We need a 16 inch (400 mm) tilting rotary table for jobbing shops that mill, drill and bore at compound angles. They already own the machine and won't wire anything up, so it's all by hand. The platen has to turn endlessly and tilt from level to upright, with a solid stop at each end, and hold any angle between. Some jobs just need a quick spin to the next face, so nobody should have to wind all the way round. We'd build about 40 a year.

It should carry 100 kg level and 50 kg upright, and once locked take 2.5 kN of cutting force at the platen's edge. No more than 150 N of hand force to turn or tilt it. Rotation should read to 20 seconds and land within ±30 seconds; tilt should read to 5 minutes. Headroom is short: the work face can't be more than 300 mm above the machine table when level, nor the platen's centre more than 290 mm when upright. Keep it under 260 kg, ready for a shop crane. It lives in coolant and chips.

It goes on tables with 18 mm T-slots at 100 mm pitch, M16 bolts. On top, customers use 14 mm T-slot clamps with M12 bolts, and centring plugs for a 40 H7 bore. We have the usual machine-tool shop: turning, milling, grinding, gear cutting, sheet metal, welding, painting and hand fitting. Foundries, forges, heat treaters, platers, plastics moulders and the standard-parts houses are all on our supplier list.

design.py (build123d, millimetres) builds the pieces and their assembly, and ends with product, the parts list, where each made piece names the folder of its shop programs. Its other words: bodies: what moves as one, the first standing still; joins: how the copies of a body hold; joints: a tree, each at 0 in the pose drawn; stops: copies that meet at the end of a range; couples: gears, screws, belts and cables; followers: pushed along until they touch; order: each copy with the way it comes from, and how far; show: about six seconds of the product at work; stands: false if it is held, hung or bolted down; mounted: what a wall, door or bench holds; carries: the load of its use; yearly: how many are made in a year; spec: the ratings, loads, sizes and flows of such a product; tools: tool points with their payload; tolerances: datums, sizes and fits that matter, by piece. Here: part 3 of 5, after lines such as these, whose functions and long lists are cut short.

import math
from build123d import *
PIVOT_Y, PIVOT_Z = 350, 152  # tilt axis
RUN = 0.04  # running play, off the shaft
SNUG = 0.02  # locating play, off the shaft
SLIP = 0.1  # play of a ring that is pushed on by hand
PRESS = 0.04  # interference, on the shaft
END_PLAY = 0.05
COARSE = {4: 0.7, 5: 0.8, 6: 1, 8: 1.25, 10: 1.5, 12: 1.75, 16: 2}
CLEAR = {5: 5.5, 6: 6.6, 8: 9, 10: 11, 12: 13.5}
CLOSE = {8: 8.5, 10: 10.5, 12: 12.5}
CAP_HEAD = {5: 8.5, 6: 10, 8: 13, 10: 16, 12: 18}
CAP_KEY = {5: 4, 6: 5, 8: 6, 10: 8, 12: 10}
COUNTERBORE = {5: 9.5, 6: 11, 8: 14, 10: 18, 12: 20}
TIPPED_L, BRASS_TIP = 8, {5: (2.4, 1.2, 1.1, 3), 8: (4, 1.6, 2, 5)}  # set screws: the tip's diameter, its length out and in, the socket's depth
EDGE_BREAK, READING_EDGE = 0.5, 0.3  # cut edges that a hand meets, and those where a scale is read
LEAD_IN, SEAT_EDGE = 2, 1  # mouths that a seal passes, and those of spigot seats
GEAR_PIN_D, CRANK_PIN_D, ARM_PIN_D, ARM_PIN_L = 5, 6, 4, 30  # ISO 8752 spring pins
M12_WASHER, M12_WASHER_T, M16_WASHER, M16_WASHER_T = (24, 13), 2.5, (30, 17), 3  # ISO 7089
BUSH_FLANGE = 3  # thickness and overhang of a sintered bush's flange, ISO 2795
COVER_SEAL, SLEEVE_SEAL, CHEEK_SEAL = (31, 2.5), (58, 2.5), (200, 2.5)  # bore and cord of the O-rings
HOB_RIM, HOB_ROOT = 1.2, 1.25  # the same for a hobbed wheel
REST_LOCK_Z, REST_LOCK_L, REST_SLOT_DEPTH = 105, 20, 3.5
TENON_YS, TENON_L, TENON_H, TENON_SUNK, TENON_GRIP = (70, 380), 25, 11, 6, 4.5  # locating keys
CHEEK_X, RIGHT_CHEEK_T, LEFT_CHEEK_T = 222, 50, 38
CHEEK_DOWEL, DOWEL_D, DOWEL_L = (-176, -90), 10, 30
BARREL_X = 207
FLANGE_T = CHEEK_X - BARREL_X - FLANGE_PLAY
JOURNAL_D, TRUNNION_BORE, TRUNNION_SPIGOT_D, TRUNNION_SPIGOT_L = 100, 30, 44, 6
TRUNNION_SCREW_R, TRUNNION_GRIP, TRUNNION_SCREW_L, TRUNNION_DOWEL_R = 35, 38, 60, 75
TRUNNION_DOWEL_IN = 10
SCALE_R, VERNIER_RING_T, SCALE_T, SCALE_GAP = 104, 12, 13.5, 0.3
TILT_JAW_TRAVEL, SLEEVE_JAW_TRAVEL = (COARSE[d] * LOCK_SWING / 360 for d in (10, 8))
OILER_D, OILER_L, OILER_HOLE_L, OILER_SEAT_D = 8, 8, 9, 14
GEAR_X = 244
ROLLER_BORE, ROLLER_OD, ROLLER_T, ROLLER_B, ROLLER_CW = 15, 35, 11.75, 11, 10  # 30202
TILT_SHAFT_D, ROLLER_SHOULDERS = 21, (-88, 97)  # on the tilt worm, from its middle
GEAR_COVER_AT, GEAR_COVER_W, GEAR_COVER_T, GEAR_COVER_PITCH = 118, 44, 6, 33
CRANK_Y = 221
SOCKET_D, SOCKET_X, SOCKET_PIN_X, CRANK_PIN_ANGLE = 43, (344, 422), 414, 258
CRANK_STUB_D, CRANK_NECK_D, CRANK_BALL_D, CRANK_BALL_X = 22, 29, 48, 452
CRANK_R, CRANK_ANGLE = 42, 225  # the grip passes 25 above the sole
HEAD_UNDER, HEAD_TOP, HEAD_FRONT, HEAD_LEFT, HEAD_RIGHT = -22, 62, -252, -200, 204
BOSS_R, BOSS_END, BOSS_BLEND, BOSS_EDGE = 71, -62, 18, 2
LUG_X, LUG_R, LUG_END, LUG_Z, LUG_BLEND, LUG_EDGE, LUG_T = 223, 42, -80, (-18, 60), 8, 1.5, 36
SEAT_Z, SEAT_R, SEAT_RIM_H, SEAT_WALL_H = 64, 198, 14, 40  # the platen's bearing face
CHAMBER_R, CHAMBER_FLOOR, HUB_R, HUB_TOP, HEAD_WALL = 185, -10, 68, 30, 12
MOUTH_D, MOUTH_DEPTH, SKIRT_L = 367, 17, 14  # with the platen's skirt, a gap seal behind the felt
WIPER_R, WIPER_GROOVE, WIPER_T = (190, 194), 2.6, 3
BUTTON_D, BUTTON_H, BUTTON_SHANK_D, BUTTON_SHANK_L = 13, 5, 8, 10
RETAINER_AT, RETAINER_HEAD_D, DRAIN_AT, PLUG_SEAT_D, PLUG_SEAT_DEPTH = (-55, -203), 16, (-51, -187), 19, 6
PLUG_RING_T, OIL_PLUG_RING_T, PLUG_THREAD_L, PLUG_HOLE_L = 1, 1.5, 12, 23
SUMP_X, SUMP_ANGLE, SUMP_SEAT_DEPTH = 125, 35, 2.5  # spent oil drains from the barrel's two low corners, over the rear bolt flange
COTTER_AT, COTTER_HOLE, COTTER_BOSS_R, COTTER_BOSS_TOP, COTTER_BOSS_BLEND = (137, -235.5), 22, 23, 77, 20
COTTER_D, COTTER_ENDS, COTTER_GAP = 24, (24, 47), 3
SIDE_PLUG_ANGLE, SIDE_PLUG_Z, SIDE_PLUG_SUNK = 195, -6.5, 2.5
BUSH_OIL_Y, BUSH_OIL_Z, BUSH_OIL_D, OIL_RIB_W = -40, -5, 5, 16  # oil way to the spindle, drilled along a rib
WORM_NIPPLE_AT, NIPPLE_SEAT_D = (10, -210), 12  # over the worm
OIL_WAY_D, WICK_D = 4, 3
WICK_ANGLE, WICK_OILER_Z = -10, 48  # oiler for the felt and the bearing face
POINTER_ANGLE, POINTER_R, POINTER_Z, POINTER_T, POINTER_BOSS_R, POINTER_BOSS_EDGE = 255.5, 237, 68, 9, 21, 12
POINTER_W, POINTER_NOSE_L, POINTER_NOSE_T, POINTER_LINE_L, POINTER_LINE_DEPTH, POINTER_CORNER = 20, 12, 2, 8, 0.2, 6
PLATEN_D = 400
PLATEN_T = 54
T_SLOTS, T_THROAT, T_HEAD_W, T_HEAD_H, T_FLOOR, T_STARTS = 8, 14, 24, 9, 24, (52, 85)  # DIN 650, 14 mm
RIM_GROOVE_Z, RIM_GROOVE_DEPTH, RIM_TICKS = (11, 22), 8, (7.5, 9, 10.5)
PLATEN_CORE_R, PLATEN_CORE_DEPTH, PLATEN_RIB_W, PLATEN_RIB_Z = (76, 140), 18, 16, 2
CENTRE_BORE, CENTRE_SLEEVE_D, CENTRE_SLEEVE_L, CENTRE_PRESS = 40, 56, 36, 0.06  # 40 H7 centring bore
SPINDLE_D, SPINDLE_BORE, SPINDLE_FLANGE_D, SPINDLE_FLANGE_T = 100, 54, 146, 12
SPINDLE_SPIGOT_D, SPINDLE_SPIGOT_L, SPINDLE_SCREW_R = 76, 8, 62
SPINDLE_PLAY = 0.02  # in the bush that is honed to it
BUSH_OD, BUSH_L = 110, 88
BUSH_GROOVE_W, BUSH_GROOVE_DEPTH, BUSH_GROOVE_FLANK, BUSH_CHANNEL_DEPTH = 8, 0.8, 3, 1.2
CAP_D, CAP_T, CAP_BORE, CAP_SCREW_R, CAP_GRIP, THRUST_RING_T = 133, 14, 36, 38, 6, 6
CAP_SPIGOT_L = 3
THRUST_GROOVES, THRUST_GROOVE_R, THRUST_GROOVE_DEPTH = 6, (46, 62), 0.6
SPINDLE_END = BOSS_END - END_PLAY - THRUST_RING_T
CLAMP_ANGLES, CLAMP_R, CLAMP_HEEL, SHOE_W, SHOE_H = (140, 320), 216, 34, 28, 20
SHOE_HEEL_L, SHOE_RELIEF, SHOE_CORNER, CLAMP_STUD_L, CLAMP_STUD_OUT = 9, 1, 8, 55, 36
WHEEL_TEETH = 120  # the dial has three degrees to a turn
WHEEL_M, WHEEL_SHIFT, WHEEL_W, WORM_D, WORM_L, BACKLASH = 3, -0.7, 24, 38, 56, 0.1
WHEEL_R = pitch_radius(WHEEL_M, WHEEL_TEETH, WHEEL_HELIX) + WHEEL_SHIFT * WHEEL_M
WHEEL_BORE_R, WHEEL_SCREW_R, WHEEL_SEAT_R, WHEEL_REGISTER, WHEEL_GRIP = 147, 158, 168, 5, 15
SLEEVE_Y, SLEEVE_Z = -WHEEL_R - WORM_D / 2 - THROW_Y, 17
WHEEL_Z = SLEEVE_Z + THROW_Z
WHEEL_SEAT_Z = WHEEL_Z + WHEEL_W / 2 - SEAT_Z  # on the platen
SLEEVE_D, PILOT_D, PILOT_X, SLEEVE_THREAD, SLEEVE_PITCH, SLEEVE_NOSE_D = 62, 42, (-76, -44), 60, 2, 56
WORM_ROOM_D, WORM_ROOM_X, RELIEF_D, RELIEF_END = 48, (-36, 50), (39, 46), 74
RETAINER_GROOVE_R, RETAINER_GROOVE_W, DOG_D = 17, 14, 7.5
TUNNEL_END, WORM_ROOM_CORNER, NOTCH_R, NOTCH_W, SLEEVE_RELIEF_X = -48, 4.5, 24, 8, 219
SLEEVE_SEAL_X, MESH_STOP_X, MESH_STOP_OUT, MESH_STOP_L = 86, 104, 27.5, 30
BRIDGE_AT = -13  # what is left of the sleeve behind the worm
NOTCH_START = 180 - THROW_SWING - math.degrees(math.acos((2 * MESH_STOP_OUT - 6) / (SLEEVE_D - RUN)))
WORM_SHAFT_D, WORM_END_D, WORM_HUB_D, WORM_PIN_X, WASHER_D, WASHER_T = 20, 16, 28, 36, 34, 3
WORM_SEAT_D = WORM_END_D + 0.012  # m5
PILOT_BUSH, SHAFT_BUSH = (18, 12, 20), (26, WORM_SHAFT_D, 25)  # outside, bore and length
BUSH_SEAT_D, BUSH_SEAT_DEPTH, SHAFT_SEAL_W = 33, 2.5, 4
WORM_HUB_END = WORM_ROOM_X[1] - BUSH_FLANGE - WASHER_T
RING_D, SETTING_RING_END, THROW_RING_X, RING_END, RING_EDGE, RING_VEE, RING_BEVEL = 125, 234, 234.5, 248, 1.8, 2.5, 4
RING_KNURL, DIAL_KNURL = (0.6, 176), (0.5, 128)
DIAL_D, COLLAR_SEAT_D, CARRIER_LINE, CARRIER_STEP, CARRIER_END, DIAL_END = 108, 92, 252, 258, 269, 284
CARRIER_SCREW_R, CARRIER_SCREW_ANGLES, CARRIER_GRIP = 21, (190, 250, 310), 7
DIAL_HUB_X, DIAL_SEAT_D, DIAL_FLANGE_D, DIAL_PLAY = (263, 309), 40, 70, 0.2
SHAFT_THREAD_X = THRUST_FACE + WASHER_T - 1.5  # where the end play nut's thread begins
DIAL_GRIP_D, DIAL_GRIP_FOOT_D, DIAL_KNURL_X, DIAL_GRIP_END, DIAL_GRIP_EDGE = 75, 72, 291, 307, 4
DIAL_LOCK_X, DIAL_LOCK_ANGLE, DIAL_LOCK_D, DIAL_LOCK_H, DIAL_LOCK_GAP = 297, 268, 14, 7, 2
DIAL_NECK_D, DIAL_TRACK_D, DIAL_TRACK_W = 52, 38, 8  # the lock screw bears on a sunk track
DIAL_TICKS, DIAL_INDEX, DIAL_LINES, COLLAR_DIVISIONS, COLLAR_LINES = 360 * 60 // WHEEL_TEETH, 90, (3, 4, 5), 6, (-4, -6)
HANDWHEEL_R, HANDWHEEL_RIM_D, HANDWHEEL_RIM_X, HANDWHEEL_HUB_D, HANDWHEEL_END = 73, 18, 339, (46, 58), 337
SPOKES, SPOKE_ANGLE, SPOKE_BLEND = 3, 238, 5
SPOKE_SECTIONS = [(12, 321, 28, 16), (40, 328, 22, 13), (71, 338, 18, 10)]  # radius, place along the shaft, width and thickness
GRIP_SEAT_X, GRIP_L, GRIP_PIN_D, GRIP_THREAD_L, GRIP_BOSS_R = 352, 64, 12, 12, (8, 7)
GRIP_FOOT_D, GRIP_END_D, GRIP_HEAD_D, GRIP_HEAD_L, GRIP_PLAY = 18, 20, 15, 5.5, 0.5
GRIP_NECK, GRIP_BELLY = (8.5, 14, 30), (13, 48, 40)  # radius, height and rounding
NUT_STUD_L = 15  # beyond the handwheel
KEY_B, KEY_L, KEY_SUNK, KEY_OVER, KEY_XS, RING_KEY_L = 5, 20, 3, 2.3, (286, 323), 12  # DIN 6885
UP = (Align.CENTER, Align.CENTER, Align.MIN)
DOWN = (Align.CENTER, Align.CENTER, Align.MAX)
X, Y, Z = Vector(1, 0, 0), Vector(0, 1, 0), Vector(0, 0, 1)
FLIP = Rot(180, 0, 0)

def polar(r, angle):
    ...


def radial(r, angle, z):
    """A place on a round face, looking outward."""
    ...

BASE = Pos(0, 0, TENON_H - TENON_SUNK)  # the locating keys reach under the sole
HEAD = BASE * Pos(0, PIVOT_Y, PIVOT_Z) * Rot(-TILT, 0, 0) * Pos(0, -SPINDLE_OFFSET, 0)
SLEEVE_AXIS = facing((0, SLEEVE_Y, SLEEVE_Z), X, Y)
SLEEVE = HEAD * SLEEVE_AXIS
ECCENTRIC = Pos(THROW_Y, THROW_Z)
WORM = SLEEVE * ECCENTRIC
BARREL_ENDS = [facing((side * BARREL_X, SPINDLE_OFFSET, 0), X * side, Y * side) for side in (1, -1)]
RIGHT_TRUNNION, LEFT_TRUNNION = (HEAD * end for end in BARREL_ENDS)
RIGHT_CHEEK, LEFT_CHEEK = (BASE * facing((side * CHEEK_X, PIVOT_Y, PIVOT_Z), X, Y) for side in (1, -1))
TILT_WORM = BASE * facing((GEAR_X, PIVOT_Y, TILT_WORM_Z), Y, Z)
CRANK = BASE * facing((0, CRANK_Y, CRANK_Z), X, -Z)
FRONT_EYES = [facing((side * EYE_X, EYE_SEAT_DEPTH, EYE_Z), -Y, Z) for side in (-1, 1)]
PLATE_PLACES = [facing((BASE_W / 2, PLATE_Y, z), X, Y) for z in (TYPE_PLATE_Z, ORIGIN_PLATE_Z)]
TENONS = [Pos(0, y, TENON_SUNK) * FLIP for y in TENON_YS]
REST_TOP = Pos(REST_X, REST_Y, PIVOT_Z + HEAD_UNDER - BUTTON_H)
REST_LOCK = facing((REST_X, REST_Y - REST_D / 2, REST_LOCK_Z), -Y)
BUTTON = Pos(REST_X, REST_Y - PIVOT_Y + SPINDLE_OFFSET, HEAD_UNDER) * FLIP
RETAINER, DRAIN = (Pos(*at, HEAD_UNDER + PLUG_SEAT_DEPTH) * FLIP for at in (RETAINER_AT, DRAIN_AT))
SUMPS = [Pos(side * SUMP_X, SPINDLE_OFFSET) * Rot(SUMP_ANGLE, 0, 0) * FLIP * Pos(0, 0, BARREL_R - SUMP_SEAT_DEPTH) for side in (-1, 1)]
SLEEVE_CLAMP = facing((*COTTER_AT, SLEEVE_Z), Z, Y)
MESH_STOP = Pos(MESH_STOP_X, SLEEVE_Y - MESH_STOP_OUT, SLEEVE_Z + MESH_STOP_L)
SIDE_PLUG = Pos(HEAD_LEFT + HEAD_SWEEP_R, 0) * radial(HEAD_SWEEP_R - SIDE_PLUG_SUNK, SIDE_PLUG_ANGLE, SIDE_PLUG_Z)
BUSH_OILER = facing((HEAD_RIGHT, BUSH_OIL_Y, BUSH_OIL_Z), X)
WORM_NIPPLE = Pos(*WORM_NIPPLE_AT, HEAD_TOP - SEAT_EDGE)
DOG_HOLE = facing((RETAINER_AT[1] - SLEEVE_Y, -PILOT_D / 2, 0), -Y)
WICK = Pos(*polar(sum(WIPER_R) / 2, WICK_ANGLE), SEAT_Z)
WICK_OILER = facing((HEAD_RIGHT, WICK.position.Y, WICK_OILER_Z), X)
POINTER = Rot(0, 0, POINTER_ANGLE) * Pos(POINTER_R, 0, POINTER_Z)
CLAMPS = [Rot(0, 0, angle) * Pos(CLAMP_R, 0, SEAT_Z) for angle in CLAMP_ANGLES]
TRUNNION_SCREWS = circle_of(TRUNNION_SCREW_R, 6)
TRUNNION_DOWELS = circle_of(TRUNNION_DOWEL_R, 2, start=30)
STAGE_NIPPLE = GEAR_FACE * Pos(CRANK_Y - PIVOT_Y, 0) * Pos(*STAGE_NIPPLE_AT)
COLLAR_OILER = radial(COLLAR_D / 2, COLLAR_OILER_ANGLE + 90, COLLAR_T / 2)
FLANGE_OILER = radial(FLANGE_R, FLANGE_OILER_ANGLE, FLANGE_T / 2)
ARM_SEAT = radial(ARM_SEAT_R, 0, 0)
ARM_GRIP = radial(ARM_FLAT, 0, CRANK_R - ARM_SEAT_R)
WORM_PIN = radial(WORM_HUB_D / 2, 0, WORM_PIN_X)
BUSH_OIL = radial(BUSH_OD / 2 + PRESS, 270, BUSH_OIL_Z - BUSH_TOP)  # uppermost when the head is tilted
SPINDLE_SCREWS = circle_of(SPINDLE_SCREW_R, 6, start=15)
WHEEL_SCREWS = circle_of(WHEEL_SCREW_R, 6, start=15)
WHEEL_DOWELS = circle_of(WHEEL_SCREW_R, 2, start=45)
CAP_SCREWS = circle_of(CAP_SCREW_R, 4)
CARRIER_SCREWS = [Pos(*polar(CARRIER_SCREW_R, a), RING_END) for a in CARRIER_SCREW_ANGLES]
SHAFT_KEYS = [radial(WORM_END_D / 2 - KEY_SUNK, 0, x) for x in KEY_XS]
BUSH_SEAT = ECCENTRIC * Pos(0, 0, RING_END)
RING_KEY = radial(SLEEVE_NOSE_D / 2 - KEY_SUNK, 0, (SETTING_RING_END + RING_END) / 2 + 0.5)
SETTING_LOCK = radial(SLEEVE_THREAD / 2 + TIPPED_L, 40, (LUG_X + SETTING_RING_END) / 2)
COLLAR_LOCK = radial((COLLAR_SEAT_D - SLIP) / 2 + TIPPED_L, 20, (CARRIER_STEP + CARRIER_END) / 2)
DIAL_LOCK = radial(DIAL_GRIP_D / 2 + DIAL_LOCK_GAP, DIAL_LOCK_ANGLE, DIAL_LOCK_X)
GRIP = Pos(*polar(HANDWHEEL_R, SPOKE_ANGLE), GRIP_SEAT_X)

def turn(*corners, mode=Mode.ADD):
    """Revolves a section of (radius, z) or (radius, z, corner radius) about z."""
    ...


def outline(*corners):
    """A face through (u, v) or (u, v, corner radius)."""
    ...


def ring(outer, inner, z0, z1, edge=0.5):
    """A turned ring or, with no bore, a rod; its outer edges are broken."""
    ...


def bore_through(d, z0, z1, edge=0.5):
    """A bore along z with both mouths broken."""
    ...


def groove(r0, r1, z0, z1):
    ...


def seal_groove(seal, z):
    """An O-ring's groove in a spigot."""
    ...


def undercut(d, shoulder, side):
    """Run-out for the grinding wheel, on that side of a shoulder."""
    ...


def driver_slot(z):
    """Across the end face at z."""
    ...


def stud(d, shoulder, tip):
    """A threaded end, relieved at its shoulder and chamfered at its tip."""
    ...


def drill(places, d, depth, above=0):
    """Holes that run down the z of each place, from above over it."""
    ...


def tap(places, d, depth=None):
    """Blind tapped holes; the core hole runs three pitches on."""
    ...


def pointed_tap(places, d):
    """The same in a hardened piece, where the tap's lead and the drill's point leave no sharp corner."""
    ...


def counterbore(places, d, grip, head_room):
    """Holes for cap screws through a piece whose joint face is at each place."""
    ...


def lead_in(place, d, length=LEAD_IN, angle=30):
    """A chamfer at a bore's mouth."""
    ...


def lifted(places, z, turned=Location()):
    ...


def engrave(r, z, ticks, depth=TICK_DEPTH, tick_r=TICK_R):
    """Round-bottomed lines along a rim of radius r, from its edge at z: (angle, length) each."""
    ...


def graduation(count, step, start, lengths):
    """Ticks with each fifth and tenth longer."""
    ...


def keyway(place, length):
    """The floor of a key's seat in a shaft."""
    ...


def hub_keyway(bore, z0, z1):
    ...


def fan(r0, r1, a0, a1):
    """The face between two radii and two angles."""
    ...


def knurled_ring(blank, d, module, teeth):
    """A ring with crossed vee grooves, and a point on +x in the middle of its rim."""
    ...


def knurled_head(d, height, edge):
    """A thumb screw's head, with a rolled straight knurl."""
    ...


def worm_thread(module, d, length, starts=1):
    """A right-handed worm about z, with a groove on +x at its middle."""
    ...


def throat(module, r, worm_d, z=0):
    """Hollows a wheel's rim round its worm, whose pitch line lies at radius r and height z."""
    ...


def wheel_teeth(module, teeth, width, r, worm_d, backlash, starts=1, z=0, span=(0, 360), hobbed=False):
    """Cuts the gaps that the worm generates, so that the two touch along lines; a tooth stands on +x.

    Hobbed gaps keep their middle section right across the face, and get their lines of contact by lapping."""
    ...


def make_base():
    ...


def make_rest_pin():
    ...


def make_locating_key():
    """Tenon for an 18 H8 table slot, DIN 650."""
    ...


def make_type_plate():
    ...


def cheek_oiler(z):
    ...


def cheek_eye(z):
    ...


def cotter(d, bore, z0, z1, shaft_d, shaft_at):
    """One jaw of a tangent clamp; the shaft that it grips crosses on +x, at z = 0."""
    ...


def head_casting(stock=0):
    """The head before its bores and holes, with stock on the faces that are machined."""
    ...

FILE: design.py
def make_head_housing():
    with BuildPart() as head:
        add(head_casting())
        drill([Pos(0, 0, HUB_TOP)], BUSH_OD, HUB_TOP - BOSS_END)
        lead_in(Pos(0, 0, HUB_TOP), BUSH_OD, SEAT_EDGE)
        lead_in(Pos(0, 0, SEAT_Z), MOUTH_D)
        groove(*WIPER_R, SEAT_Z - WIPER_GROOVE, SEAT_Z)
        # worm tunnel, with its clamp, stop and retaining screw; drains
        mouth = SLEEVE_AXIS * Pos(0, 0, LUG_X)
        drill([mouth], SLEEVE_D, LUG_X - TUNNEL_END)
        drill([mouth], PILOT_D, LUG_X - PILOT_X[0] + 2)
        lead_in(mouth, SLEEVE_D)
        drill([SLEEVE_CLAMP], COTTER_HOLE, SLEEVE_Z - HEAD_UNDER)
        drill([SLEEVE_CLAMP], COTTER_D, COTTER_ENDS[0] + SLEEVE_JAW_TRAVEL, COTTER_BOSS_TOP)
        drill([MESH_STOP], 6, MESH_STOP_L, 20)
        drill([RETAINER, DRAIN], PLUG_SEAT_D, 0, PLUG_SEAT_DEPTH)
        drill([RETAINER], 10, PLUG_HOLE_L)
        drill([DRAIN], 8, PLUG_HOLE_L)
        drill(SUMPS, PLUG_SEAT_D, 0, 2 * SUMP_SEAT_DEPTH)
        drill(SUMPS, 12, PLUG_HOLE_L)
        drill([SIDE_PLUG], COUNTERBORE[6], 0, 2 * SIDE_PLUG_SUNK)
        drill([SIDE_PLUG], 6, PLUG_HOLE_L)
        drill([BUTTON], BUTTON_SHANK_D, BUTTON_SHANK_L + 2)
        # oil ways to the felt and the spindle bush, and grease to the worm: they feed at any tilt
        drill([WICK_OILER, BUSH_OILER], OILER_D, OILER_HOLE_L)
        drill([WICK_OILER], OIL_WAY_D, HEAD_RIGHT - WICK.position.X + 3)
        drill([WICK], WICK_D, SEAT_Z - WICK_OILER_Z)
        drill([BUSH_OILER], BUSH_OIL_D, HEAD_RIGHT)
        drill([WORM_NIPPLE], NIPPLE_SEAT_D, 0, 3)
        drill([WORM_NIPPLE], 6, HEAD_TOP - WHEEL_Z)
        tap(CLAMPS, 12)
        tap([POINTER], 6)
        drill(BARREL_ENDS, TRUNNION_SPIGOT_D, TRUNNION_SPIGOT_L + 1)
        tap([end * at for end in BARREL_ENDS for at in TRUNNION_SCREWS], 12, TRUNNION_SCREW_L - TRUNNION_GRIP + 3)
        drill([end * at for end in BARREL_ENDS for at in TRUNNION_DOWELS], DOWEL_D, DOWEL_L - TRUNNION_DOWEL_IN)
        for end in BARREL_ENDS:
            lead_in(end, TRUNNION_SPIGOT_D, SEAT_EDGE, 45)
    return head.part


def make_rest_button():
    with BuildPart() as button:
        ring(BUTTON_D, 0, 0, BUTTON_H)
        ring(BUTTON_SHANK_D + PRESS / 2, 0, -BUTTON_SHANK_L, 1)
        undercut(BUTTON_SHANK_D, 0, -1)
    return button.part


def make_retaining_shoe():
    """A half ring in the groove of the eccentric sleeve's pilot; its flat side is the sleeve's outward stop."""
    half = (RETAINER_GROOVE_W - SLIP) / 2
    with BuildPart() as shoe:
        ring(PILOT_D - 2 * SLIP, 0, -half, half, 0.3)
        bore_through(2 * (RETAINER_GROOVE_R + SLIP), -half, half, 0.3)
        split(bisect_by=Plane.XZ)
        drill([DOG_HOLE], DOG_D, PILOT_D / 2)
    return shoe.part


def make_retaining_screw():
    """Its dog holds the retaining shoe."""
    head = PLUG_SEAT_DEPTH - PLUG_RING_T
    length = SLEEVE_Z - RETAINER_GROOVE_R - HEAD_UNDER - head - 0.4
    with BuildPart() as screw:
        ring(RETAINER_HEAD_D, 0, 0, head)
        stud(10, 0, -PLUG_THREAD_L)
        ring(DOG_D - 0.1, 0, -length, 0, 0.3)
        driver_slot(head)
    return screw.part


def make_sleeve_cotter():
    return cotter(COTTER_D, CLOSE[8], COTTER_GAP, COTTER_ENDS[1], SLEEVE_D, SLEEVE_Y - COTTER_AT[1])


def make_tapped_sleeve_cotter():
    return cotter(COTTER_D, 8, -COTTER_ENDS[0], -COTTER_GAP, SLEEVE_D, SLEEVE_Y - COTTER_AT[1])


def make_spindle_bush():
    """Pressed into the head, then honed to its spindle. Grooves lead the oil round it, in to the journal and down to the thrust ring."""
    low, high = (BUSH_OIL.position.Z + side * BUSH_GROOVE_W / 2 for side in (-1, 1))
    with BuildPart() as bush:
        ring(BUSH_OD + 2 * PRESS, SPINDLE_D, -BUSH_L, 0, 1)
        lead_in(Pos(), SPINDLE_D)
        for r, depth in ((SPINDLE_D / 2, BUSH_GROOVE_DEPTH), (BUSH_OD / 2, -BUSH_GROOVE_DEPTH)):
            turn((r - depth, low - BUSH_GROOVE_FLANK), (r + depth, low), (r + depth, high), (r - depth, high + BUSH_GROOVE_FLANK), mode=Mode.SUBTRACT)
        drill([BUSH_OIL], BUSH_OIL_D, BUSH_OD / 2)
        with Locations(BUSH_OIL):
            Box(BUSH_L, OIL_WAY_D, 2 * BUSH_CHANNEL_DEPTH, align=(Align.MAX, Align.CENTER, Align.CENTER), mode=Mode.SUBTRACT)
    return bush.part


def make_wiper_ring():
    """Oiled felt under the platen's rim."""
    with BuildPart() as felt:
        Cylinder(WIPER_R[1] - 0.3, WIPER_T, align=UP)
        Hole(WIPER_R[0] + 0.3)
    return felt.part


def make_pointer():
    """Its line faces the degrees on the platen's rim."""
    nose, half = PLATEN_D / 2 + 0.4 - POINTER_R, POINTER_W / 2
    with BuildPart() as pointer:
        extrude(outline((nose, -half / 2), (nose + POINTER_NOSE_L, -half), (half, -half, POINTER_CORNER), (half, half, POINTER_CORNER), (nose + POINTER_NOSE_L, half), (nose, half / 2)), POINTER_T, Z)
        with Locations((nose, 0, POINTER_NOSE_T)):
            Box(2 * POINTER_NOSE_L, 2 * POINTER_W, POINTER_T, align=UP, mode=Mode.SUBTRACT)
            Box(2 * POINTER_LINE_L, POINTER_LINE_DEPTH * 2**0.5, POINTER_LINE_DEPTH * 2**0.5, rotation=(45, 0, 0), mode=Mode.SUBTRACT)
        Hole(CLEAR[6] / 2)
    return pointer.part


def make_clamp_shoe():
    """Its nose presses the lip of the rim groove onto the bearing face."""
    rim, lip = PLATEN_D / 2 - CLAMP_R, RIM_GROOVE_Z[0]
    nose, throat, heel = rim - RIM_GROOVE_DEPTH + 0.5, rim + SHOE_RELIEF, CLAMP_HEEL - SHOE_HEEL_L
    with BuildPart() as shoe:
        side = outline((nose, lip), (throat, lip), (throat, SHOE_RELIEF), (heel, SHOE_RELIEF), (heel, 0), (CLAMP_HEEL, 0), (CLAMP_HEEL, SHOE_H), (nose, SHOE_H))
        extrude(Plane.XZ * side, SHOE_W / 2, both=True)
        fillet(shoe.edges().filter_by(Axis.Z).group_by(Axis.X)[-1], SHOE_CORNER)
        Hole(CLOSE[12] / 2)
    return shoe.part


# ---- Platen and spindle
def platen_blank():
    """The platen as turned; z = 0 is its bearing face, and its register leaves the wheel room to be clocked true."""
    r, spigot, bore = PLATEN_D / 2, SPINDLE_SPIGOT_D / 2, CENTRE_BORE / 2 + 2
    register, foot, skirt = WHEEL_BORE_R - SLIP, WHEEL_SEAT_Z - WHEEL_REGISTER, MOUTH_D / 2 - 0.2
    with BuildPart(mode=Mode.PRIVATE) as blank:
        turn((bore, SPINDLE_SPIGOT_L + 1), (spigot, SPINDLE_SPIGOT_L + 1), (spigot, SEAT_EDGE), (spigot + SEAT_EDGE, 0), (PLATEN_CORE_R[0], 0),
             (PLATEN_CORE_R[0] + 1, PLATEN_CORE_DEPTH, 6), (PLATEN_CORE_R[1] - 2, PLATEN_CORE_DEPTH, 6), (PLATEN_CORE_R[1], foot),
             (register - 1, foot), (register, foot + 1), (register, WHEEL_SEAT_Z), (WHEEL_SEAT_R, WHEEL_SEAT_Z), (WHEEL_SEAT_R, -SKIRT_L, 4),
             (skirt - 0.5, -SKIRT_L), (skirt, 0.5 - SKIRT_L), (skirt, 0), (r - EDGE_BREAK, 0), (r, EDGE_BREAK), (r, PLATEN_T - 1), (r - 1, PLATEN_T),
             (CENTRE_SLEEVE_D / 2 + EDGE_BREAK, PLATEN_T), (CENTRE_SLEEVE_D / 2, PLATEN_T - EDGE_BREAK), (CENTRE_SLEEVE_D / 2, PLATEN_T - CENTRE_SLEEVE_L), (bore, PLATEN_T - CENTRE_SLEEVE_L))
        with Locations((0, 0, PLATEN_RIB_Z)), PolarLocations(sum(PLATEN_CORE_R) / 2, T_SLOTS):  # a rib under each T-slot
            Box(PLATEN_CORE_R[1] - PLATEN_CORE_R[0] + 4, PLATEN_RIB_W, PLATEN_CORE_DEPTH, align=UP)
        groove(r - RIM_GROOVE_DEPTH, r, *RIM_GROOVE_Z)
        chamfer(blank.edges(Select.LAST).filter_by(GeomType.CIRCLE).group_by(SortBy.RADIUS)[-1], EDGE_BREAK)
    return blank.part


def make_platen():
    r = PLATEN_D / 2
    with BuildPart(mode=Mode.PRIVATE) as slots:
        for width, height in ((T_THROAT, T_FLOOR + 1), (T_HEAD_W, T_HEAD_H)):  # DIN 650 T-slots, 14 mm
            with BuildSketch(Plane.XY.offset(PLATEN_T - T_FLOOR)):
                for k in range(T_SLOTS):
                    SlotCenterPoint(polar(r, 360 * k / T_SLOTS), polar(T_STARTS[k % 2], 360 * k / T_SLOTS), width)
            extrude(amount=height)
    with BuildPart() as platen:
        add(platen_blank())
        add(slots.part, mode=Mode.SUBTRACT)
        chamfer(platen.edges(Select.NEW), EDGE_BREAK)
        tap(lifted(SPINDLE_SCREWS, 0, FLIP), 10)
        tap(lifted(WHEEL_SCREWS, WHEEL_SEAT_Z, FLIP), 8)
        drill(lifted(WHEEL_DOWELS, WHEEL_SEAT_Z, FLIP), 8, DOWEL_L / 2)
        engrave(r, 0, graduation(360, 1, 0, RIM_TICKS))
    return platen.part


def make_centre_sleeve():
    """Hardened and pressed in; its bore is then ground to 40 H7, true to the spindle's journal."""
    with BuildPart() as sleeve:
        ring(CENTRE_SLEEVE_D + CENTRE_PRESS, CENTRE_BORE, 0, CENTRE_SLEEVE_L - 0.5, 1)
        chamfer(sleeve.edges().group_by(Axis.Z)[-1].sort_by(SortBy.RADIUS)[0], 1)
    return sleeve.part


def make_spindle():
    """z = 0 is the flange's face on the platen."""
    end = SPINDLE_END - SEAT_Z
    with BuildPart() as spindle:
        ring(SPINDLE_D - SPINDLE_PLAY, 0, end, -1, 1)
        ring(SPINDLE_FLANGE_D, 0, -SPINDLE_FLANGE_T, 0)
        ring(SPINDLE_SPIGOT_D - SNUG, 0, -2, SPINDLE_SPIGOT_L, 1)
        bore_through(SPINDLE_BORE, end, SPINDLE_SPIGOT_L)
        undercut(SPINDLE_D, -SPINDLE_FLANGE_T, -1)
        undercut(SPINDLE_SPIGOT_D, 0, 1)
        drill(SPINDLE_SCREWS, CLEAR[10], SPINDLE_FLANGE_T)
        pointed_tap(lifted(CAP_SCREWS, end, FLIP), 8)
    return spindle.part


def worm_wheel_blank():
    with BuildPart(mode=Mode.PRIVATE) as blank:
        Cylinder(WHEEL_R + HOB_RIM * WHEEL_M, WHEEL_W)
        throat(WHEEL_M, WHEEL_R, WORM_D)
        bore_through(2 * WHEEL_BORE_R, -WHEEL_W / 2, WHEEL_W / 2, SEAT_EDGE)
    return blank.part


def make_worm_wheel():
    """Throated, hobbed and lapped in with its worm; a tooth stands on +x, which faces the worm. It is clocked true to the spindle's journal before it is dowelled."""
    with BuildPart() as wheel:
        add(worm_wheel_blank())
        drill([Rot(0, 0, 90) * at for at in WHEEL_DOWELS], 8, WHEEL_W, WHEEL_W)
        counterbore([Rot(0, 0, 90) * at for at in lifted(WHEEL_SCREWS, WHEEL_W / 2, FLIP)], 8, WHEEL_GRIP, WHEEL_W)
        wheel_teeth(WHEEL_M, WHEEL_TEETH, WHEEL_W, WHEEL_R, WORM_D, BACKLASH, hobbed=True)
    return wheel.part


def make_thrust_ring():
    """Ground at assembly to set the platen's lift."""
    (start, end), r = THRUST_GROOVE_R, OIL_WAY_D / 2
    with BuildPart(mode=Mode.PRIVATE) as oil_groove:  # ends short of the rim
        with BuildSketch():
            SlotCenterToCenter(end - start, OIL_WAY_D)
            split(bisect_by=Plane.XZ)
        revolve(axis=Axis.X)
    with BuildPart() as washer:
        ring(CAP_D, 0, 0, THRUST_RING_T)
        bore_through(SPINDLE_D, 0, THRUST_RING_T)
        with Locations((0, 0, THRUST_RING_T + r - THRUST_GROOVE_DEPTH)), PolarLocations((start + end) / 2, THRUST_GROOVES):
            add(oil_groove.part, mode=Mode.SUBTRACT)
    return washer.part


def make_spindle_cap():
    with BuildPart() as cap:
        ring(CAP_D, CAP_BORE, 0, CAP_T, 0.8)
        chamfer(cap.edges().group_by(Axis.Z)[-1].sort_by(SortBy.RADIUS)[0], 0.8)
        ring(SPINDLE_BORE - SLIP, CAP_BORE, -CAP_SPIGOT_L, 1)
        counterbore(CAP_SCREWS, 8, CAP_GRIP, CAP_T)
    return cap.part


# ---- Worm unit; z is measured from the worm's middle for the whole stack
def sleeve_blank():
    """The eccentric sleeve as turned."""
    r, pilot, nose = (SLEEVE_D - RUN) / 2, (PILOT_D - RUN) / 2, (SLEEVE_NOSE_D - SLIP) / 2
    near, far = (RETAINER_AT[0] + side * RETAINER_GROOVE_W / 2 for side in (-1, 1))
    crest, root, shoulder = SLEEVE_THREAD / 2, SLEEVE_THREAD / 2 - 1.5, THROW_RING_X
    with BuildPart(mode=Mode.PRIVATE) as blank:
        turn((0, PILOT_X[0]), (pilot - 1, PILOT_X[0]), (pilot, PILOT_X[0] + 1), (pilot, PILOT_X[1]), (r - 1, PILOT_X[1]), (r, PILOT_X[1] + 1),
             (r, SLEEVE_RELIEF_X - 2), (root, SLEEVE_RELIEF_X - 2), (root, SLEEVE_RELIEF_X + 2), (crest, SLEEVE_RELIEF_X + 3.5),
             (crest, shoulder - 1), (crest - 1, shoulder), (nose, shoulder), (nose, RING_END - 0.5), (nose - 0.5, RING_END), (0, RING_END))
        turn((pilot + 0.7, near - 1), (pilot - 0.3, near), (RETAINER_GROOVE_R, near), (RETAINER_GROOVE_R, far), (pilot - 0.3, far), (pilot + 0.7, far + 1), mode=Mode.SUBTRACT)
        seal_groove(SLEEVE_SEAL, SLEEVE_SEAL_X)
    return blank.part


def sleeve_reliefs():
    """Section, start and end of the reliefs for the wheel's rim, and of the notch whose ends meet the mesh stop."""
    reliefs = [(fan(NOTCH_R, SLEEVE_D, NOTCH_START, 180), MESH_STOP_X - NOTCH_W / 2, MESH_STOP_X + NOTCH_W / 2)]
    for start, end, core in ((PILOT_X[1] - 1, WORM_ROOM_X[0], RELIEF_D[0]), (WORM_ROOM_X[1], RELIEF_END, RELIEF_D[1])):
        with BuildSketch(mode=Mode.PRIVATE) as section:
            with Locations((BRIDGE_AT, 0)):
                Rectangle(SLEEVE_D, SLEEVE_D, align=(Align.MIN, Align.CENTER))
            Circle(core / 2, mode=Mode.SUBTRACT)
        reliefs.append((section.sketch, start, end))
    return reliefs


def make_eccentric_sleeve():
    """Carries the worm off centre: a quarter turn swings it out of the wheel."""
    (start, end), r = WORM_ROOM_X, WORM_ROOM_D / 2
    with BuildPart(mode=Mode.PRIVATE) as trough:
        turn((0, start), (r, start, WORM_ROOM_CORNER), (r, end, WORM_ROOM_CORNER), (0, end))
    with BuildPart() as sleeve:
        add(sleeve_blank())
        with Locations((BRIDGE_AT, 0, start)):  # window for the worm
            Box(SLEEVE_D, SLEEVE_D, end - start, align=(Align.MIN, Align.CENTER, Align.MIN), mode=Mode.SUBTRACT)
        add(ECCENTRIC * trough.part, mode=Mode.SUBTRACT)
        for section, z0, z1 in sleeve_reliefs():
            extrude(Pos(0, 0, z0) * section, z1 - z0, Z, mode=Mode.SUBTRACT)
        drill([BUSH_SEAT], SHAFT_BUSH[0], RING_END)
        drill([BUSH_SEAT], BUSH_SEAT_D, BUSH_SEAT_DEPTH)
        drill([ECCENTRIC], PILOT_BUSH[0], -PILOT_X[0])
        extrude(keyway(RING_KEY, RING_KEY_L), KEY_B, mode=Mode.SUBTRACT)
        tap(CARRIER_SCREWS, 5)
    return sleeve.part


def make_worm():
    """Pressed onto a seat that is ground with the shaft's journals, and pinned."""
    with BuildPart() as worm:
        add(worm_thread(WHEEL_M, WORM_D, WORM_L))
        ring(WORM_HUB_D, 0, 0, WORM_HUB_END)
        bore_through(WORM_END_D, -WORM_L / 2, WORM_HUB_END)
        drill([WORM_PIN], GEAR_PIN_D, WORM_HUB_D)
    return worm.part

def make_worm_shaft():
    with BuildPart() as shaft:
        ring(PILOT_BUSH[1] - RUN, 0, WORM_ROOM_X[0] - PILOT_BUSH[2] - 2, 0)
        ring(WORM_SHAFT_D - RUN, 0, WORM_HUB_END, SHAFT_THREAD_X + 1)
        ring(WORM_SHAFT_D, 0, SHAFT_THREAD_X - 0.7, DIAL_HUB_X[0], 0.7)
        ring(WORM_SEAT_D, 0, -WORM_L / 2, WORM_HUB_END + 1)
        ring(WORM_END_D - SNUG, 0, WORM_HUB_END, HANDWHEEL_END - 1)
        stud(12, HANDWHEEL_END - 1, HANDWHEEL_END + NUT_STUD_L)
        drill([WORM_PIN], GEAR_PIN_D, WORM_HUB_D)
        for place in SHAFT_KEYS:
            extrude(keyway(place, KEY_L), KEY_B, mode=Mode.SUBTRACT)
    return shaft.part


def make_thrust_washer():
    with BuildPart() as washer:
        ring(WASHER_D, WORM_SHAFT_D + 0.2, 0, WASHER_T, 0.3)
    return washer.part


def setting_ring_blank():
    r, start = RING_D / 2, LUG_X + END_PLAY
    with BuildPart(mode=Mode.PRIVATE) as blank:
        turn((0, start), (r - RING_EDGE, start), (r, start + RING_EDGE), (r, SETTING_RING_END - RING_VEE), (r - RING_VEE, SETTING_RING_END), (0, SETTING_RING_END))
        bore_through(SLEEVE_THREAD, start, SETTING_RING_END, 0.3)
    return blank.part


def make_setting_ring():
    """It screws up to the housing and takes the sleeve's end play."""
    with BuildPart() as setting:
        knurled_ring(setting_ring_blank(), RING_D, *RING_KNURL)
        drill([SETTING_LOCK], 5, 12)
        drill([SETTING_LOCK], CLEAR[5], 0, RING_D / 2)
    return setting.part


def throw_out_ring_blank():
    r = RING_D / 2
    with BuildPart(mode=Mode.PRIVATE) as blank:
        turn((0, THROW_RING_X), (r - RING_VEE, THROW_RING_X), (r, THROW_RING_X + RING_VEE), (r, RING_END - RING_BEVEL), (r - RING_BEVEL, RING_END), (0, RING_END))
        bore_through(SLEEVE_NOSE_D, THROW_RING_X, RING_END)
    return blank.part


def make_throw_out_ring():
    """Keyed to the eccentric sleeve."""
    with BuildPart() as throw_out:
        knurled_ring(throw_out_ring_blank(), RING_D, *RING_KNURL)
        hub_keyway(SLEEVE_NOSE_D, THROW_RING_X, RING_END)
    return throw_out.part


def make_vernier_carrier():
    r, seat, recess = DIAL_D / 2, (COLLAR_SEAT_D - SLIP) / 2, DIAL_HUB_X[0] - 1
    with BuildPart() as carrier:
        turn((WASHER_D / 2 + 0.5, RING_END), (r, RING_END), (r, CARRIER_STEP - 0.5), (r - 0.5, CARRIER_STEP),
             (seat, CARRIER_STEP), (seat, CARRIER_END), (DIAL_FLANGE_D / 2 + 1, CARRIER_END), (DIAL_FLANGE_D / 2 + 1, recess), (WASHER_D / 2 + 0.5, recess))
        groove(r - 0.5, r, CARRIER_LINE - 0.5, CARRIER_LINE + 0.5)
        counterbore([ECCENTRIC.inverse() * at for at in CARRIER_SCREWS], 5, CARRIER_GRIP, 10)
    return carrier.part


def make_vernier_collar():
    """Six divisions each way, over eleven minutes, read ten seconds."""
    with BuildPart() as collar:
        turn((0, CARRIER_STEP), (DIAL_D / 2 - 0.5, CARRIER_STEP), (DIAL_D / 2, CARRIER_STEP + 0.5),
             (DIAL_D / 2, CARRIER_END - READING_EDGE), (DIAL_D / 2 - READING_EDGE, CARRIER_END), (0, CARRIER_END))
        bore_through(COLLAR_SEAT_D, CARRIER_STEP, CARRIER_END)
        drill([COLLAR_LOCK], 5, 10, 2)
        step = (2 - 1 / COLLAR_DIVISIONS) * 360 / DIAL_TICKS
        engrave(DIAL_D / 2, CARRIER_END, [(DIAL_INDEX + k * step, COLLAR_LINES[k % 3 == 0]) for k in range(-COLLAR_DIVISIONS, COLLAR_DIVISIONS + 1)])
    return collar.part


def make_dial_hub():
    with BuildPart() as hub:
        ring(DIAL_FLANGE_D, 0, DIAL_HUB_X[0], CARRIER_END + SCALE_GAP)
        ring(DIAL_SEAT_D - RUN, 0, CARRIER_END - 1, DIAL_HUB_X[1])
        groove(DIAL_TRACK_D / 2, DIAL_SEAT_D, DIAL_LOCK_X - DIAL_TRACK_W / 2, DIAL_LOCK_X + DIAL_TRACK_W / 2)
        bore_through(WORM_END_D, *DIAL_HUB_X)
        hub_keyway(WORM_END_D, *DIAL_HUB_X)
    return hub.part


def make_dial():
    """One turn is three degrees of the platen, in minutes."""
    r, neck, start, end = DIAL_D / 2, (DIAL_NECK_D + PRESS) / 2, CARRIER_END + SCALE_GAP, DIAL_HUB_X[1] - DIAL_PLAY
    with BuildPart() as dial:
        turn((0, start), (r - READING_EDGE, start), (r, start + READING_EDGE), (r, DIAL_END, 3), (neck, DIAL_END), (neck, end - 1), (neck - 1, end), (0, end))
        bore_through(DIAL_SEAT_D, start, end)
        drill([DIAL_LOCK], CLEAR[6], DIAL_GRIP_D / 2)
        engrave(r, start, graduation(DIAL_TICKS, 360 / DIAL_TICKS, DIAL_INDEX, DIAL_LINES))
    return dial.part


def dial_grip_blank():
    r, foot = DIAL_GRIP_D / 2, DIAL_GRIP_FOOT_D / 2
    with BuildPart(mode=Mode.PRIVATE) as blank:
        turn((0, DIAL_END), (foot, DIAL_END), (foot, DIAL_KNURL_X - r + foot), (r, DIAL_KNURL_X), (r, DIAL_GRIP_END - DIAL_GRIP_EDGE), (r - DIAL_GRIP_EDGE, DIAL_GRIP_END), (0, DIAL_GRIP_END))
        bore_through(DIAL_NECK_D, DIAL_END, DIAL_GRIP_END)
    return blank.part


def make_dial_grip():
    """It is pressed onto the dial's neck."""
    with BuildPart() as grip:
        knurled_ring(dial_grip_blank(), DIAL_GRIP_D, *DIAL_KNURL)
        drill([DIAL_LOCK], 6, DIAL_GRIP_D / 2)
    return grip.part


def make_dial_lock_screw():
    """Knurled; its tip bears on the dial hub once the dial is zeroed."""
    length = (DIAL_GRIP_D - DIAL_TRACK_D) / 2 + DIAL_LOCK_GAP
    with BuildPart() as screw:
        knurled_head(DIAL_LOCK_D, DIAL_LOCK_H, 1)
        stud(6, 0, -length)
    return screw.part


def handwheel_casting():
    """Dished, with three spokes; it parts on the rim's middle."""
    start, (foot, end) = DIAL_HUB_X[1], HANDWHEEL_HUB_D
    with BuildPart(mode=Mode.PRIVATE) as spoke:
        for out, z, wide, thick in SPOKE_SECTIONS:
            with BuildSketch(Plane((out, 0, z), x_dir=Y, z_dir=X)):
                Ellipse(wide / 2, thick / 2)
        loft()
    with BuildPart(mode=Mode.PRIVATE) as wheel:
        between_spokes = (0, 0, SPOKE_ANGLE + 180 / SPOKES)
        revolve(Plane.XZ.rotated(between_spokes) * outline((0, start), (foot / 2, start), (end / 2, HANDWHEEL_END, BOSS_EDGE), (0, HANDWHEEL_END)), Axis.Z)
        with Locations((0, 0, HANDWHEEL_RIM_X)):
            Torus(HANDWHEEL_R, HANDWHEEL_RIM_D / 2, rotation=between_spokes)
        with PolarLocations(0, SPOKES, SPOKE_ANGLE):
            add(spoke.part)
        fillet(wheel.edges(Select.NEW), SPOKE_BLEND)
        with Locations(GRIP):
            Cone(*GRIP_BOSS_R, GRIP_SEAT_X - HANDWHEEL_RIM_X, align=DOWN, rotation=(0, 0, SPOKE_ANGLE))
    return wheel.part


def make_handwheel():
    with BuildPart() as wheel:
        add(handwheel_casting())
        tap([GRIP], 8, GRIP_THREAD_L + 2)
        drill([Pos(0, 0, HANDWHEEL_END)], WORM_END_D, HANDWHEEL_END - DIAL_HUB_X[1])
        lead_in(Pos(0, 0, DIAL_HUB_X[1]) * FLIP, WORM_END_D, SEAT_EDGE, 45)
        hub_keyway(WORM_END_D, DIAL_HUB_X[1], HANDWHEEL_END)
    return wheel.part


def make_grip_pin():
    with BuildPart() as pin:
        stud(8, 0, -GRIP_THREAD_L)
        ring(GRIP_PIN_D - 0.2, 0, 0, GRIP_L - GRIP_HEAD_L + 1, 0.2)
        ring(GRIP_HEAD_D, 0, GRIP_L - GRIP_HEAD_L, GRIP_L)
        driver_slot(GRIP_L)
    return pin.part


def make_grip():
    """Revolves on its pin."""
    with BuildPart() as grip:
        turn((GRIP_PIN_D / 2, 0.3), (GRIP_FOOT_D / 2, 0.3), GRIP_NECK, GRIP_BELLY, (GRIP_END_D / 2, GRIP_L), (GRIP_PIN_D / 2, GRIP_L))
        drill([Pos(0, 0, GRIP_L)], GRIP_HEAD_D + 2 * GRIP_PLAY, GRIP_HEAD_L + GRIP_PLAY)
    return grip.part


# ---- Bought parts
def hexagon(flats):
    return outline(*[polar(flats / 3**0.5, 60 * k) for k in range(6)])


def make_cap_screw(d, length):
    with BuildPart() as screw:
        turn((0, -length), (d / 2 - 0.6, -length), (d / 2, 0.6 - length), (d / 2, 0), (CAP_HEAD[d] / 2, 0), (CAP_HEAD[d] / 2, 0.9 * d), (CAP_HEAD[d] / 2 - 0.09 * d, d), (0, d))
        extrude(Pos(0, 0, d) * hexagon(CAP_KEY[d]), 0.55 * d, -Z, mode=Mode.SUBTRACT)
    return screw.part


def make_countersunk_screw(d, length, head):
    with BuildPart() as screw:
        turn((0, -length), (0.4 * d, -length), (d / 2, 0.1 * d - length), (d / 2, (d - head) / 2), (head / 2, 0), (0, 0))
        extrude(hexagon(5), d / 2, -Z, mode=Mode.SUBTRACT)
    return screw.part


def make_set_screw(d, length):
    with BuildPart() as screw:
        ring(d, 0, -length, 0, 0.6)
        extrude(hexagon(d / 2), 3, -Z, mode=Mode.SUBTRACT)
    return screw.part


def make_tipped_screw(d, length):
    """z = 0 is the end of its brass tip."""
    tip_d, out, sunk, socket = BRASS_TIP[d]
    with BuildPart() as screw:
        ring(d, 0, out, length, 0.6 * COARSE[d])
        drill([FLIP], tip_d, out + sunk)
        extrude(Pos(0, 0, length) * hexagon(d / 2), socket, -Z, mode=Mode.SUBTRACT)
    return screw.part


def make_brass_tip(d):
    tip_d, out, sunk, _ = BRASS_TIP[d]
    with BuildPart() as tip:
        Cylinder(tip_d / 2, out + sunk, align=UP)
        chamfer(tip.edges().sort_by(Axis.Z)[0], 0.08 * tip_d)
    return tip.part


def make_slotted_screw(d, length, head):
    with BuildPart() as screw:
        ring(CAP_HEAD[d], 0, 0, head)
        ring(d, 0, -length, 1)
        with Locations((0, 0, head)):
            Box(2 * d, d / 4, 0.9 * head, mode=Mode.SUBTRACT)
    return screw.part


def make_round_part(outer, inner, z0, z1, edge=0.2):
    """Studs and washers."""
    with BuildPart() as part:
        ring(outer, inner, z0, z1, edge)
    return part.part


def make_dowel(d, length):
    return make_round_part(d, 0, 0, length, d / 10)


def make_bush(outer, bore, length):
    """Sintered, r7 outside for an H7 seat."""
    return make_round_part(outer + PRESS, bore, 0, length, 0.5)


def make_flanged_bush(outer, bore, length):
    with BuildPart() as bush:
        ring(outer + PRESS, bore, BUSH_FLANGE - length, 1, 0.4)
        ring(outer + 2 * BUSH_FLANGE, bore, 0, BUSH_FLANGE, 0.4)
    return bush.part


def make_shaft_seal():
    """Its lip faces the oil, at -z."""
    lip, r, w = (WORM_SHAFT_D - RUN) / 2, (SHAFT_BUSH[0] + PRESS) / 2, SHAFT_SEAL_W
    with BuildPart() as seal:
        turn((lip + 0.8, 0), (lip, 0.8 - w), (lip + 0.7, 0.2 - w), (lip + 1.6, -1.2), (r - 1, -1.2), (r - 1, -w), (r - 0.3, -w), (r, 0.5 - w), (r, 0))
    return seal.part


def make_grease_nipple():
    with BuildPart() as nipple:
        ring(6, 0, -5.5, 1, 0.6)
        extrude(Rot(0, 0, 30) * hexagon(7), 3, Z)
        turn((0, 3), (3, 3), (2.45, 4.4), (2.45, 5.8), (3.25, 6.8), (3.25, 7.9), (1.6, 10.5), (0, 10.5))
        drill([Pos(0, 0, 10.5)], 2, 0.5)
        with Locations((0, 0, 9.6)):
            Sphere(0.9)
        drill([Pos(0, 0, 3)], 2.5, 8.5)
    return nipple.part


def make_spring_pin(d, length):
    wall = d / 5
    with BuildPart() as pin:
        Cylinder(d / 2, length, align=DOWN)
        chamfer(pin.edges().filter_by(GeomType.CIRCLE), wall + 0.1, wall / 2)
        Hole(d / 2 - wall)
        Box(0.12 * d, d, length, align=(Align.CENTER, Align.MAX, Align.MAX), mode=Mode.SUBTRACT)
    return pin.part


def make_plunger_body():
    with BuildPart() as body:
        ring(6, 0, -14, 0, 0.48)
        drill([Pos()], 3.37, 1)
        drill([Pos(0, 0, -0.21)], 3.6, 8.4)
        with Locations((0, 0, -14)):
            Box(12, 1, 1.2, align=UP, mode=Mode.SUBTRACT)
    return body.part


def make_grooved_pin():
    with BuildPart() as pin:
        turn((0, -5), (0.8, -5), (1, -4.4), (1, 0), (1.75, 0), (1.75, 1.2, 1.1), (0, 1.2))
    return pin.part


def make_key(length):
    with BuildPart() as key:
        with BuildSketch():
            SlotOverall(length, KEY_B)
        extrude(amount=KEY_B)
    return key.part


def make_nut(d, flats, height):
    with BuildPart() as nut:
        ring(1.16 * flats, d, 0, height, 0.09 * flats)
        extrude(hexagon(flats), height, Z, mode=Mode.INTERSECT)
    return nut.part


def make_dome_nut():
    with BuildPart() as nut:
        extrude(hexagon(18), 9.6, Z)
        turn((0, 9), (8.55, 9), (8.55, 24, 8.4), (0, 24))
        drill([FLIP], 12, 14.4)
    return nut.part


def make_end_play_nut():
    with BuildPart() as nut:
        turn((10, 0), (13.5, 0), (16, 2.5), (16, 10), (10, 10))
        with PolarLocations(16, 3, 60):
            Box(4, 4, 30, mode=Mode.SUBTRACT)
        drill([radial(16, 120 * k, 5.8) for k in range(3)], 5, 1)
    return nut.part


def make_eye_bolt():
    with BuildPart() as bolt:
        turn((0, -20.5), (5, -20.5), (6, -19.5), (6, 0), (15, 0), (15, 4.5), (3.5, 10), (0, 10))
        with Locations(Location((0, 0, 28), (90, 0, 0))):
            Torus(21, 6)
        ring(14, 0, 4, 17)  # head of the screw that the eye turns on
        extrude(Pos(0, 0, 17) * hexagon(6), 3, -Z, mode=Mode.SUBTRACT)
    return bolt.part


def make_thumb_screw():
    with BuildPart() as screw:
        knurled_head(24, 5, 0.6)
        ring(6, 0, -20, 1, 0.6)
    return screw.part


def make_ball(d, z=0):
    with BuildPart() as ball:
        with Locations((0, 0, z)):
            Sphere(d / 2)
    return ball.part


def make_oiler():
    with BuildPart() as oiler:
        ring(OILER_D, 0, -OILER_L, 0)
        drill([Pos()], 4.5, 1.5)
        with Locations((0, 0, -2.2)):
            Sphere(2)
    return oiler.part


def make_oil_plug():
    with BuildPart() as plug:
        ring(12, 0, -12, 1, 1)
        ring(17, 0, 0, 3)
        extrude(Pos(0, 0, 3) * hexagon(6), 7, -Z, mode=Mode.SUBTRACT)
    return plug.part


def make_o_ring(bore, cord):
    with BuildPart() as seal:
        Torus((bore + cord) / 2, cord / 2)
    return seal.part


def make_roller_cup():
    with BuildPart() as cup:
        turn((13.6, 0), (ROLLER_OD / 2, 0, 0.6), (ROLLER_OD / 2, ROLLER_CW), (15.9, ROLLER_CW))
    return cup.part


def make_roller_cone():
    """Inner ring with its caged rollers."""
    start = ROLLER_T - ROLLER_B
    with BuildPart() as cone:
        turn((ROLLER_BORE / 2, start), (10.2, start), (10.2, 2.2), (9.8, 2.2), (11, 9.7), (12.4, 9.7), (12.4, ROLLER_T), (ROLLER_BORE / 2, ROLLER_T, 0.6))
        with Locations(*[Rot(0, 0, 360 * k / 14) * Pos(12.5, 0, 5.9) * Rot(0, 11, 0) for k in range(14)]):
            Cone(2.2, 2.5, 7.4)
    return cone.part


# ---- Assembly
def on(frame, places, z=0, turned=Location()):
    """Places on a module, lifted along their own z."""
    return Locations(*lifted([frame * place for place in places], z, turned))


WORLD = Location()
RIGHT_FACE = RIGHT_CHEEK * Pos(0, 0, RIGHT_CHEEK_T)
SCALE = RIGHT_TRUNNION * Pos(0, 0, CHEEK_X - BARREL_X + RIGHT_CHEEK_T + VERNIER_RING_T + SCALE_GAP)
COVER = LEFT_TRUNNION * Pos(0, 0, CHEEK_X - BARREL_X + LEFT_CHEEK_T + SCALE_GAP)
SECTOR = RIGHT_TRUNNION * Pos(0, 0, FLANGE_T)
ROLLERS = [Pos(0, 0, ROLLER_SHOULDERS[0] - ROLLER_T), Pos(0, 0, ROLLER_SHOULDERS[1] + ROLLER_T) * FLIP]
STAGE = TILT_WORM * Pos(0, 0, CRANK_Y - PIVOT_Y)
GEAR_COVER = TILT_WORM * Pos(0, 0, GEAR_COVER_AT)
INPUT_WORM = CRANK * Pos(0, 0, GEAR_X)
COLLAR = CRANK * Pos(0, 0, CHEEK_X + RIGHT_CHEEK_T)
CRANK_PIN = CRANK * radial(20, CRANK_PIN_ANGLE, SOCKET_PIN_X)
CRANK_ARM = CRANK * Pos(0, 0, CRANK_BALL_X) * Rot(0, 0, CRANK_ANGLE)
OILERS = [RIGHT_CHEEK * cheek_oiler(RIGHT_CHEEK_T / 2), LEFT_CHEEK * cheek_oiler(-LEFT_CHEEK_T / 2), COLLAR * COLLAR_OILER, RIGHT_TRUNNION * FLANGE_OILER, HEAD * WICK_OILER, HEAD * BUSH_OILER]
NIPPLES = [GEAR_COVER * Pos(0, 0, GEAR_COVER_T), RIGHT_CHEEK * STAGE_NIPPLE, HEAD * WORM_NIPPLE]
EYES = [BASE * FRONT_EYES[0], RIGHT_CHEEK * cheek_eye(RIGHT_CHEEK_T / 2), LEFT_CHEEK * cheek_eye(-LEFT_CHEEK_T / 2), BASE * FRONT_EYES[1]]
GRIPS = [WORM * GRIP, CRANK_ARM * ARM_SEAT * ARM_GRIP]
CAP = HEAD * Pos(0, 0, SPINDLE_END) * FLIP
CLAMP_NUTS = [HEAD * at * Pos(0, 0, SHOE_H + M12_WASHER_T) for at in CLAMPS]
RING_LOCKS = [SLEEVE * SETTING_LOCK, WORM * COLLAR_LOCK]
STOP_BALL = HEAD * MESH_STOP * Pos(0, 0, math.sqrt(2**2 - 1.5**2))  # it sits in the stop screw's socket

if __name__ == "__main__":
    assembly = Compound(children=[
        BASE * make_base(),  # Base-1
        BASE * REST_TOP * make_rest_pin(),  # Rest pin-1
        BASE * REST_LOCK * make_tipped_screw(8, REST_LOCK_L),  # Rest pin set screw-1
        BASE * REST_LOCK * make_brass_tip(8),  # Rest pin set screw tip-1
        *on(WORLD, EYES) * make_eye_bolt(),  # Eye bolt
        *on(BASE, TENONS) * make_locating_key(),  # Locating key
        *on(BASE, TENONS, TENON_GRIP) * make_cap_screw(6, 16),  # Key screw
        BASE * PLATE_PLACES[0] * make_type_plate(),  # Type plate-1
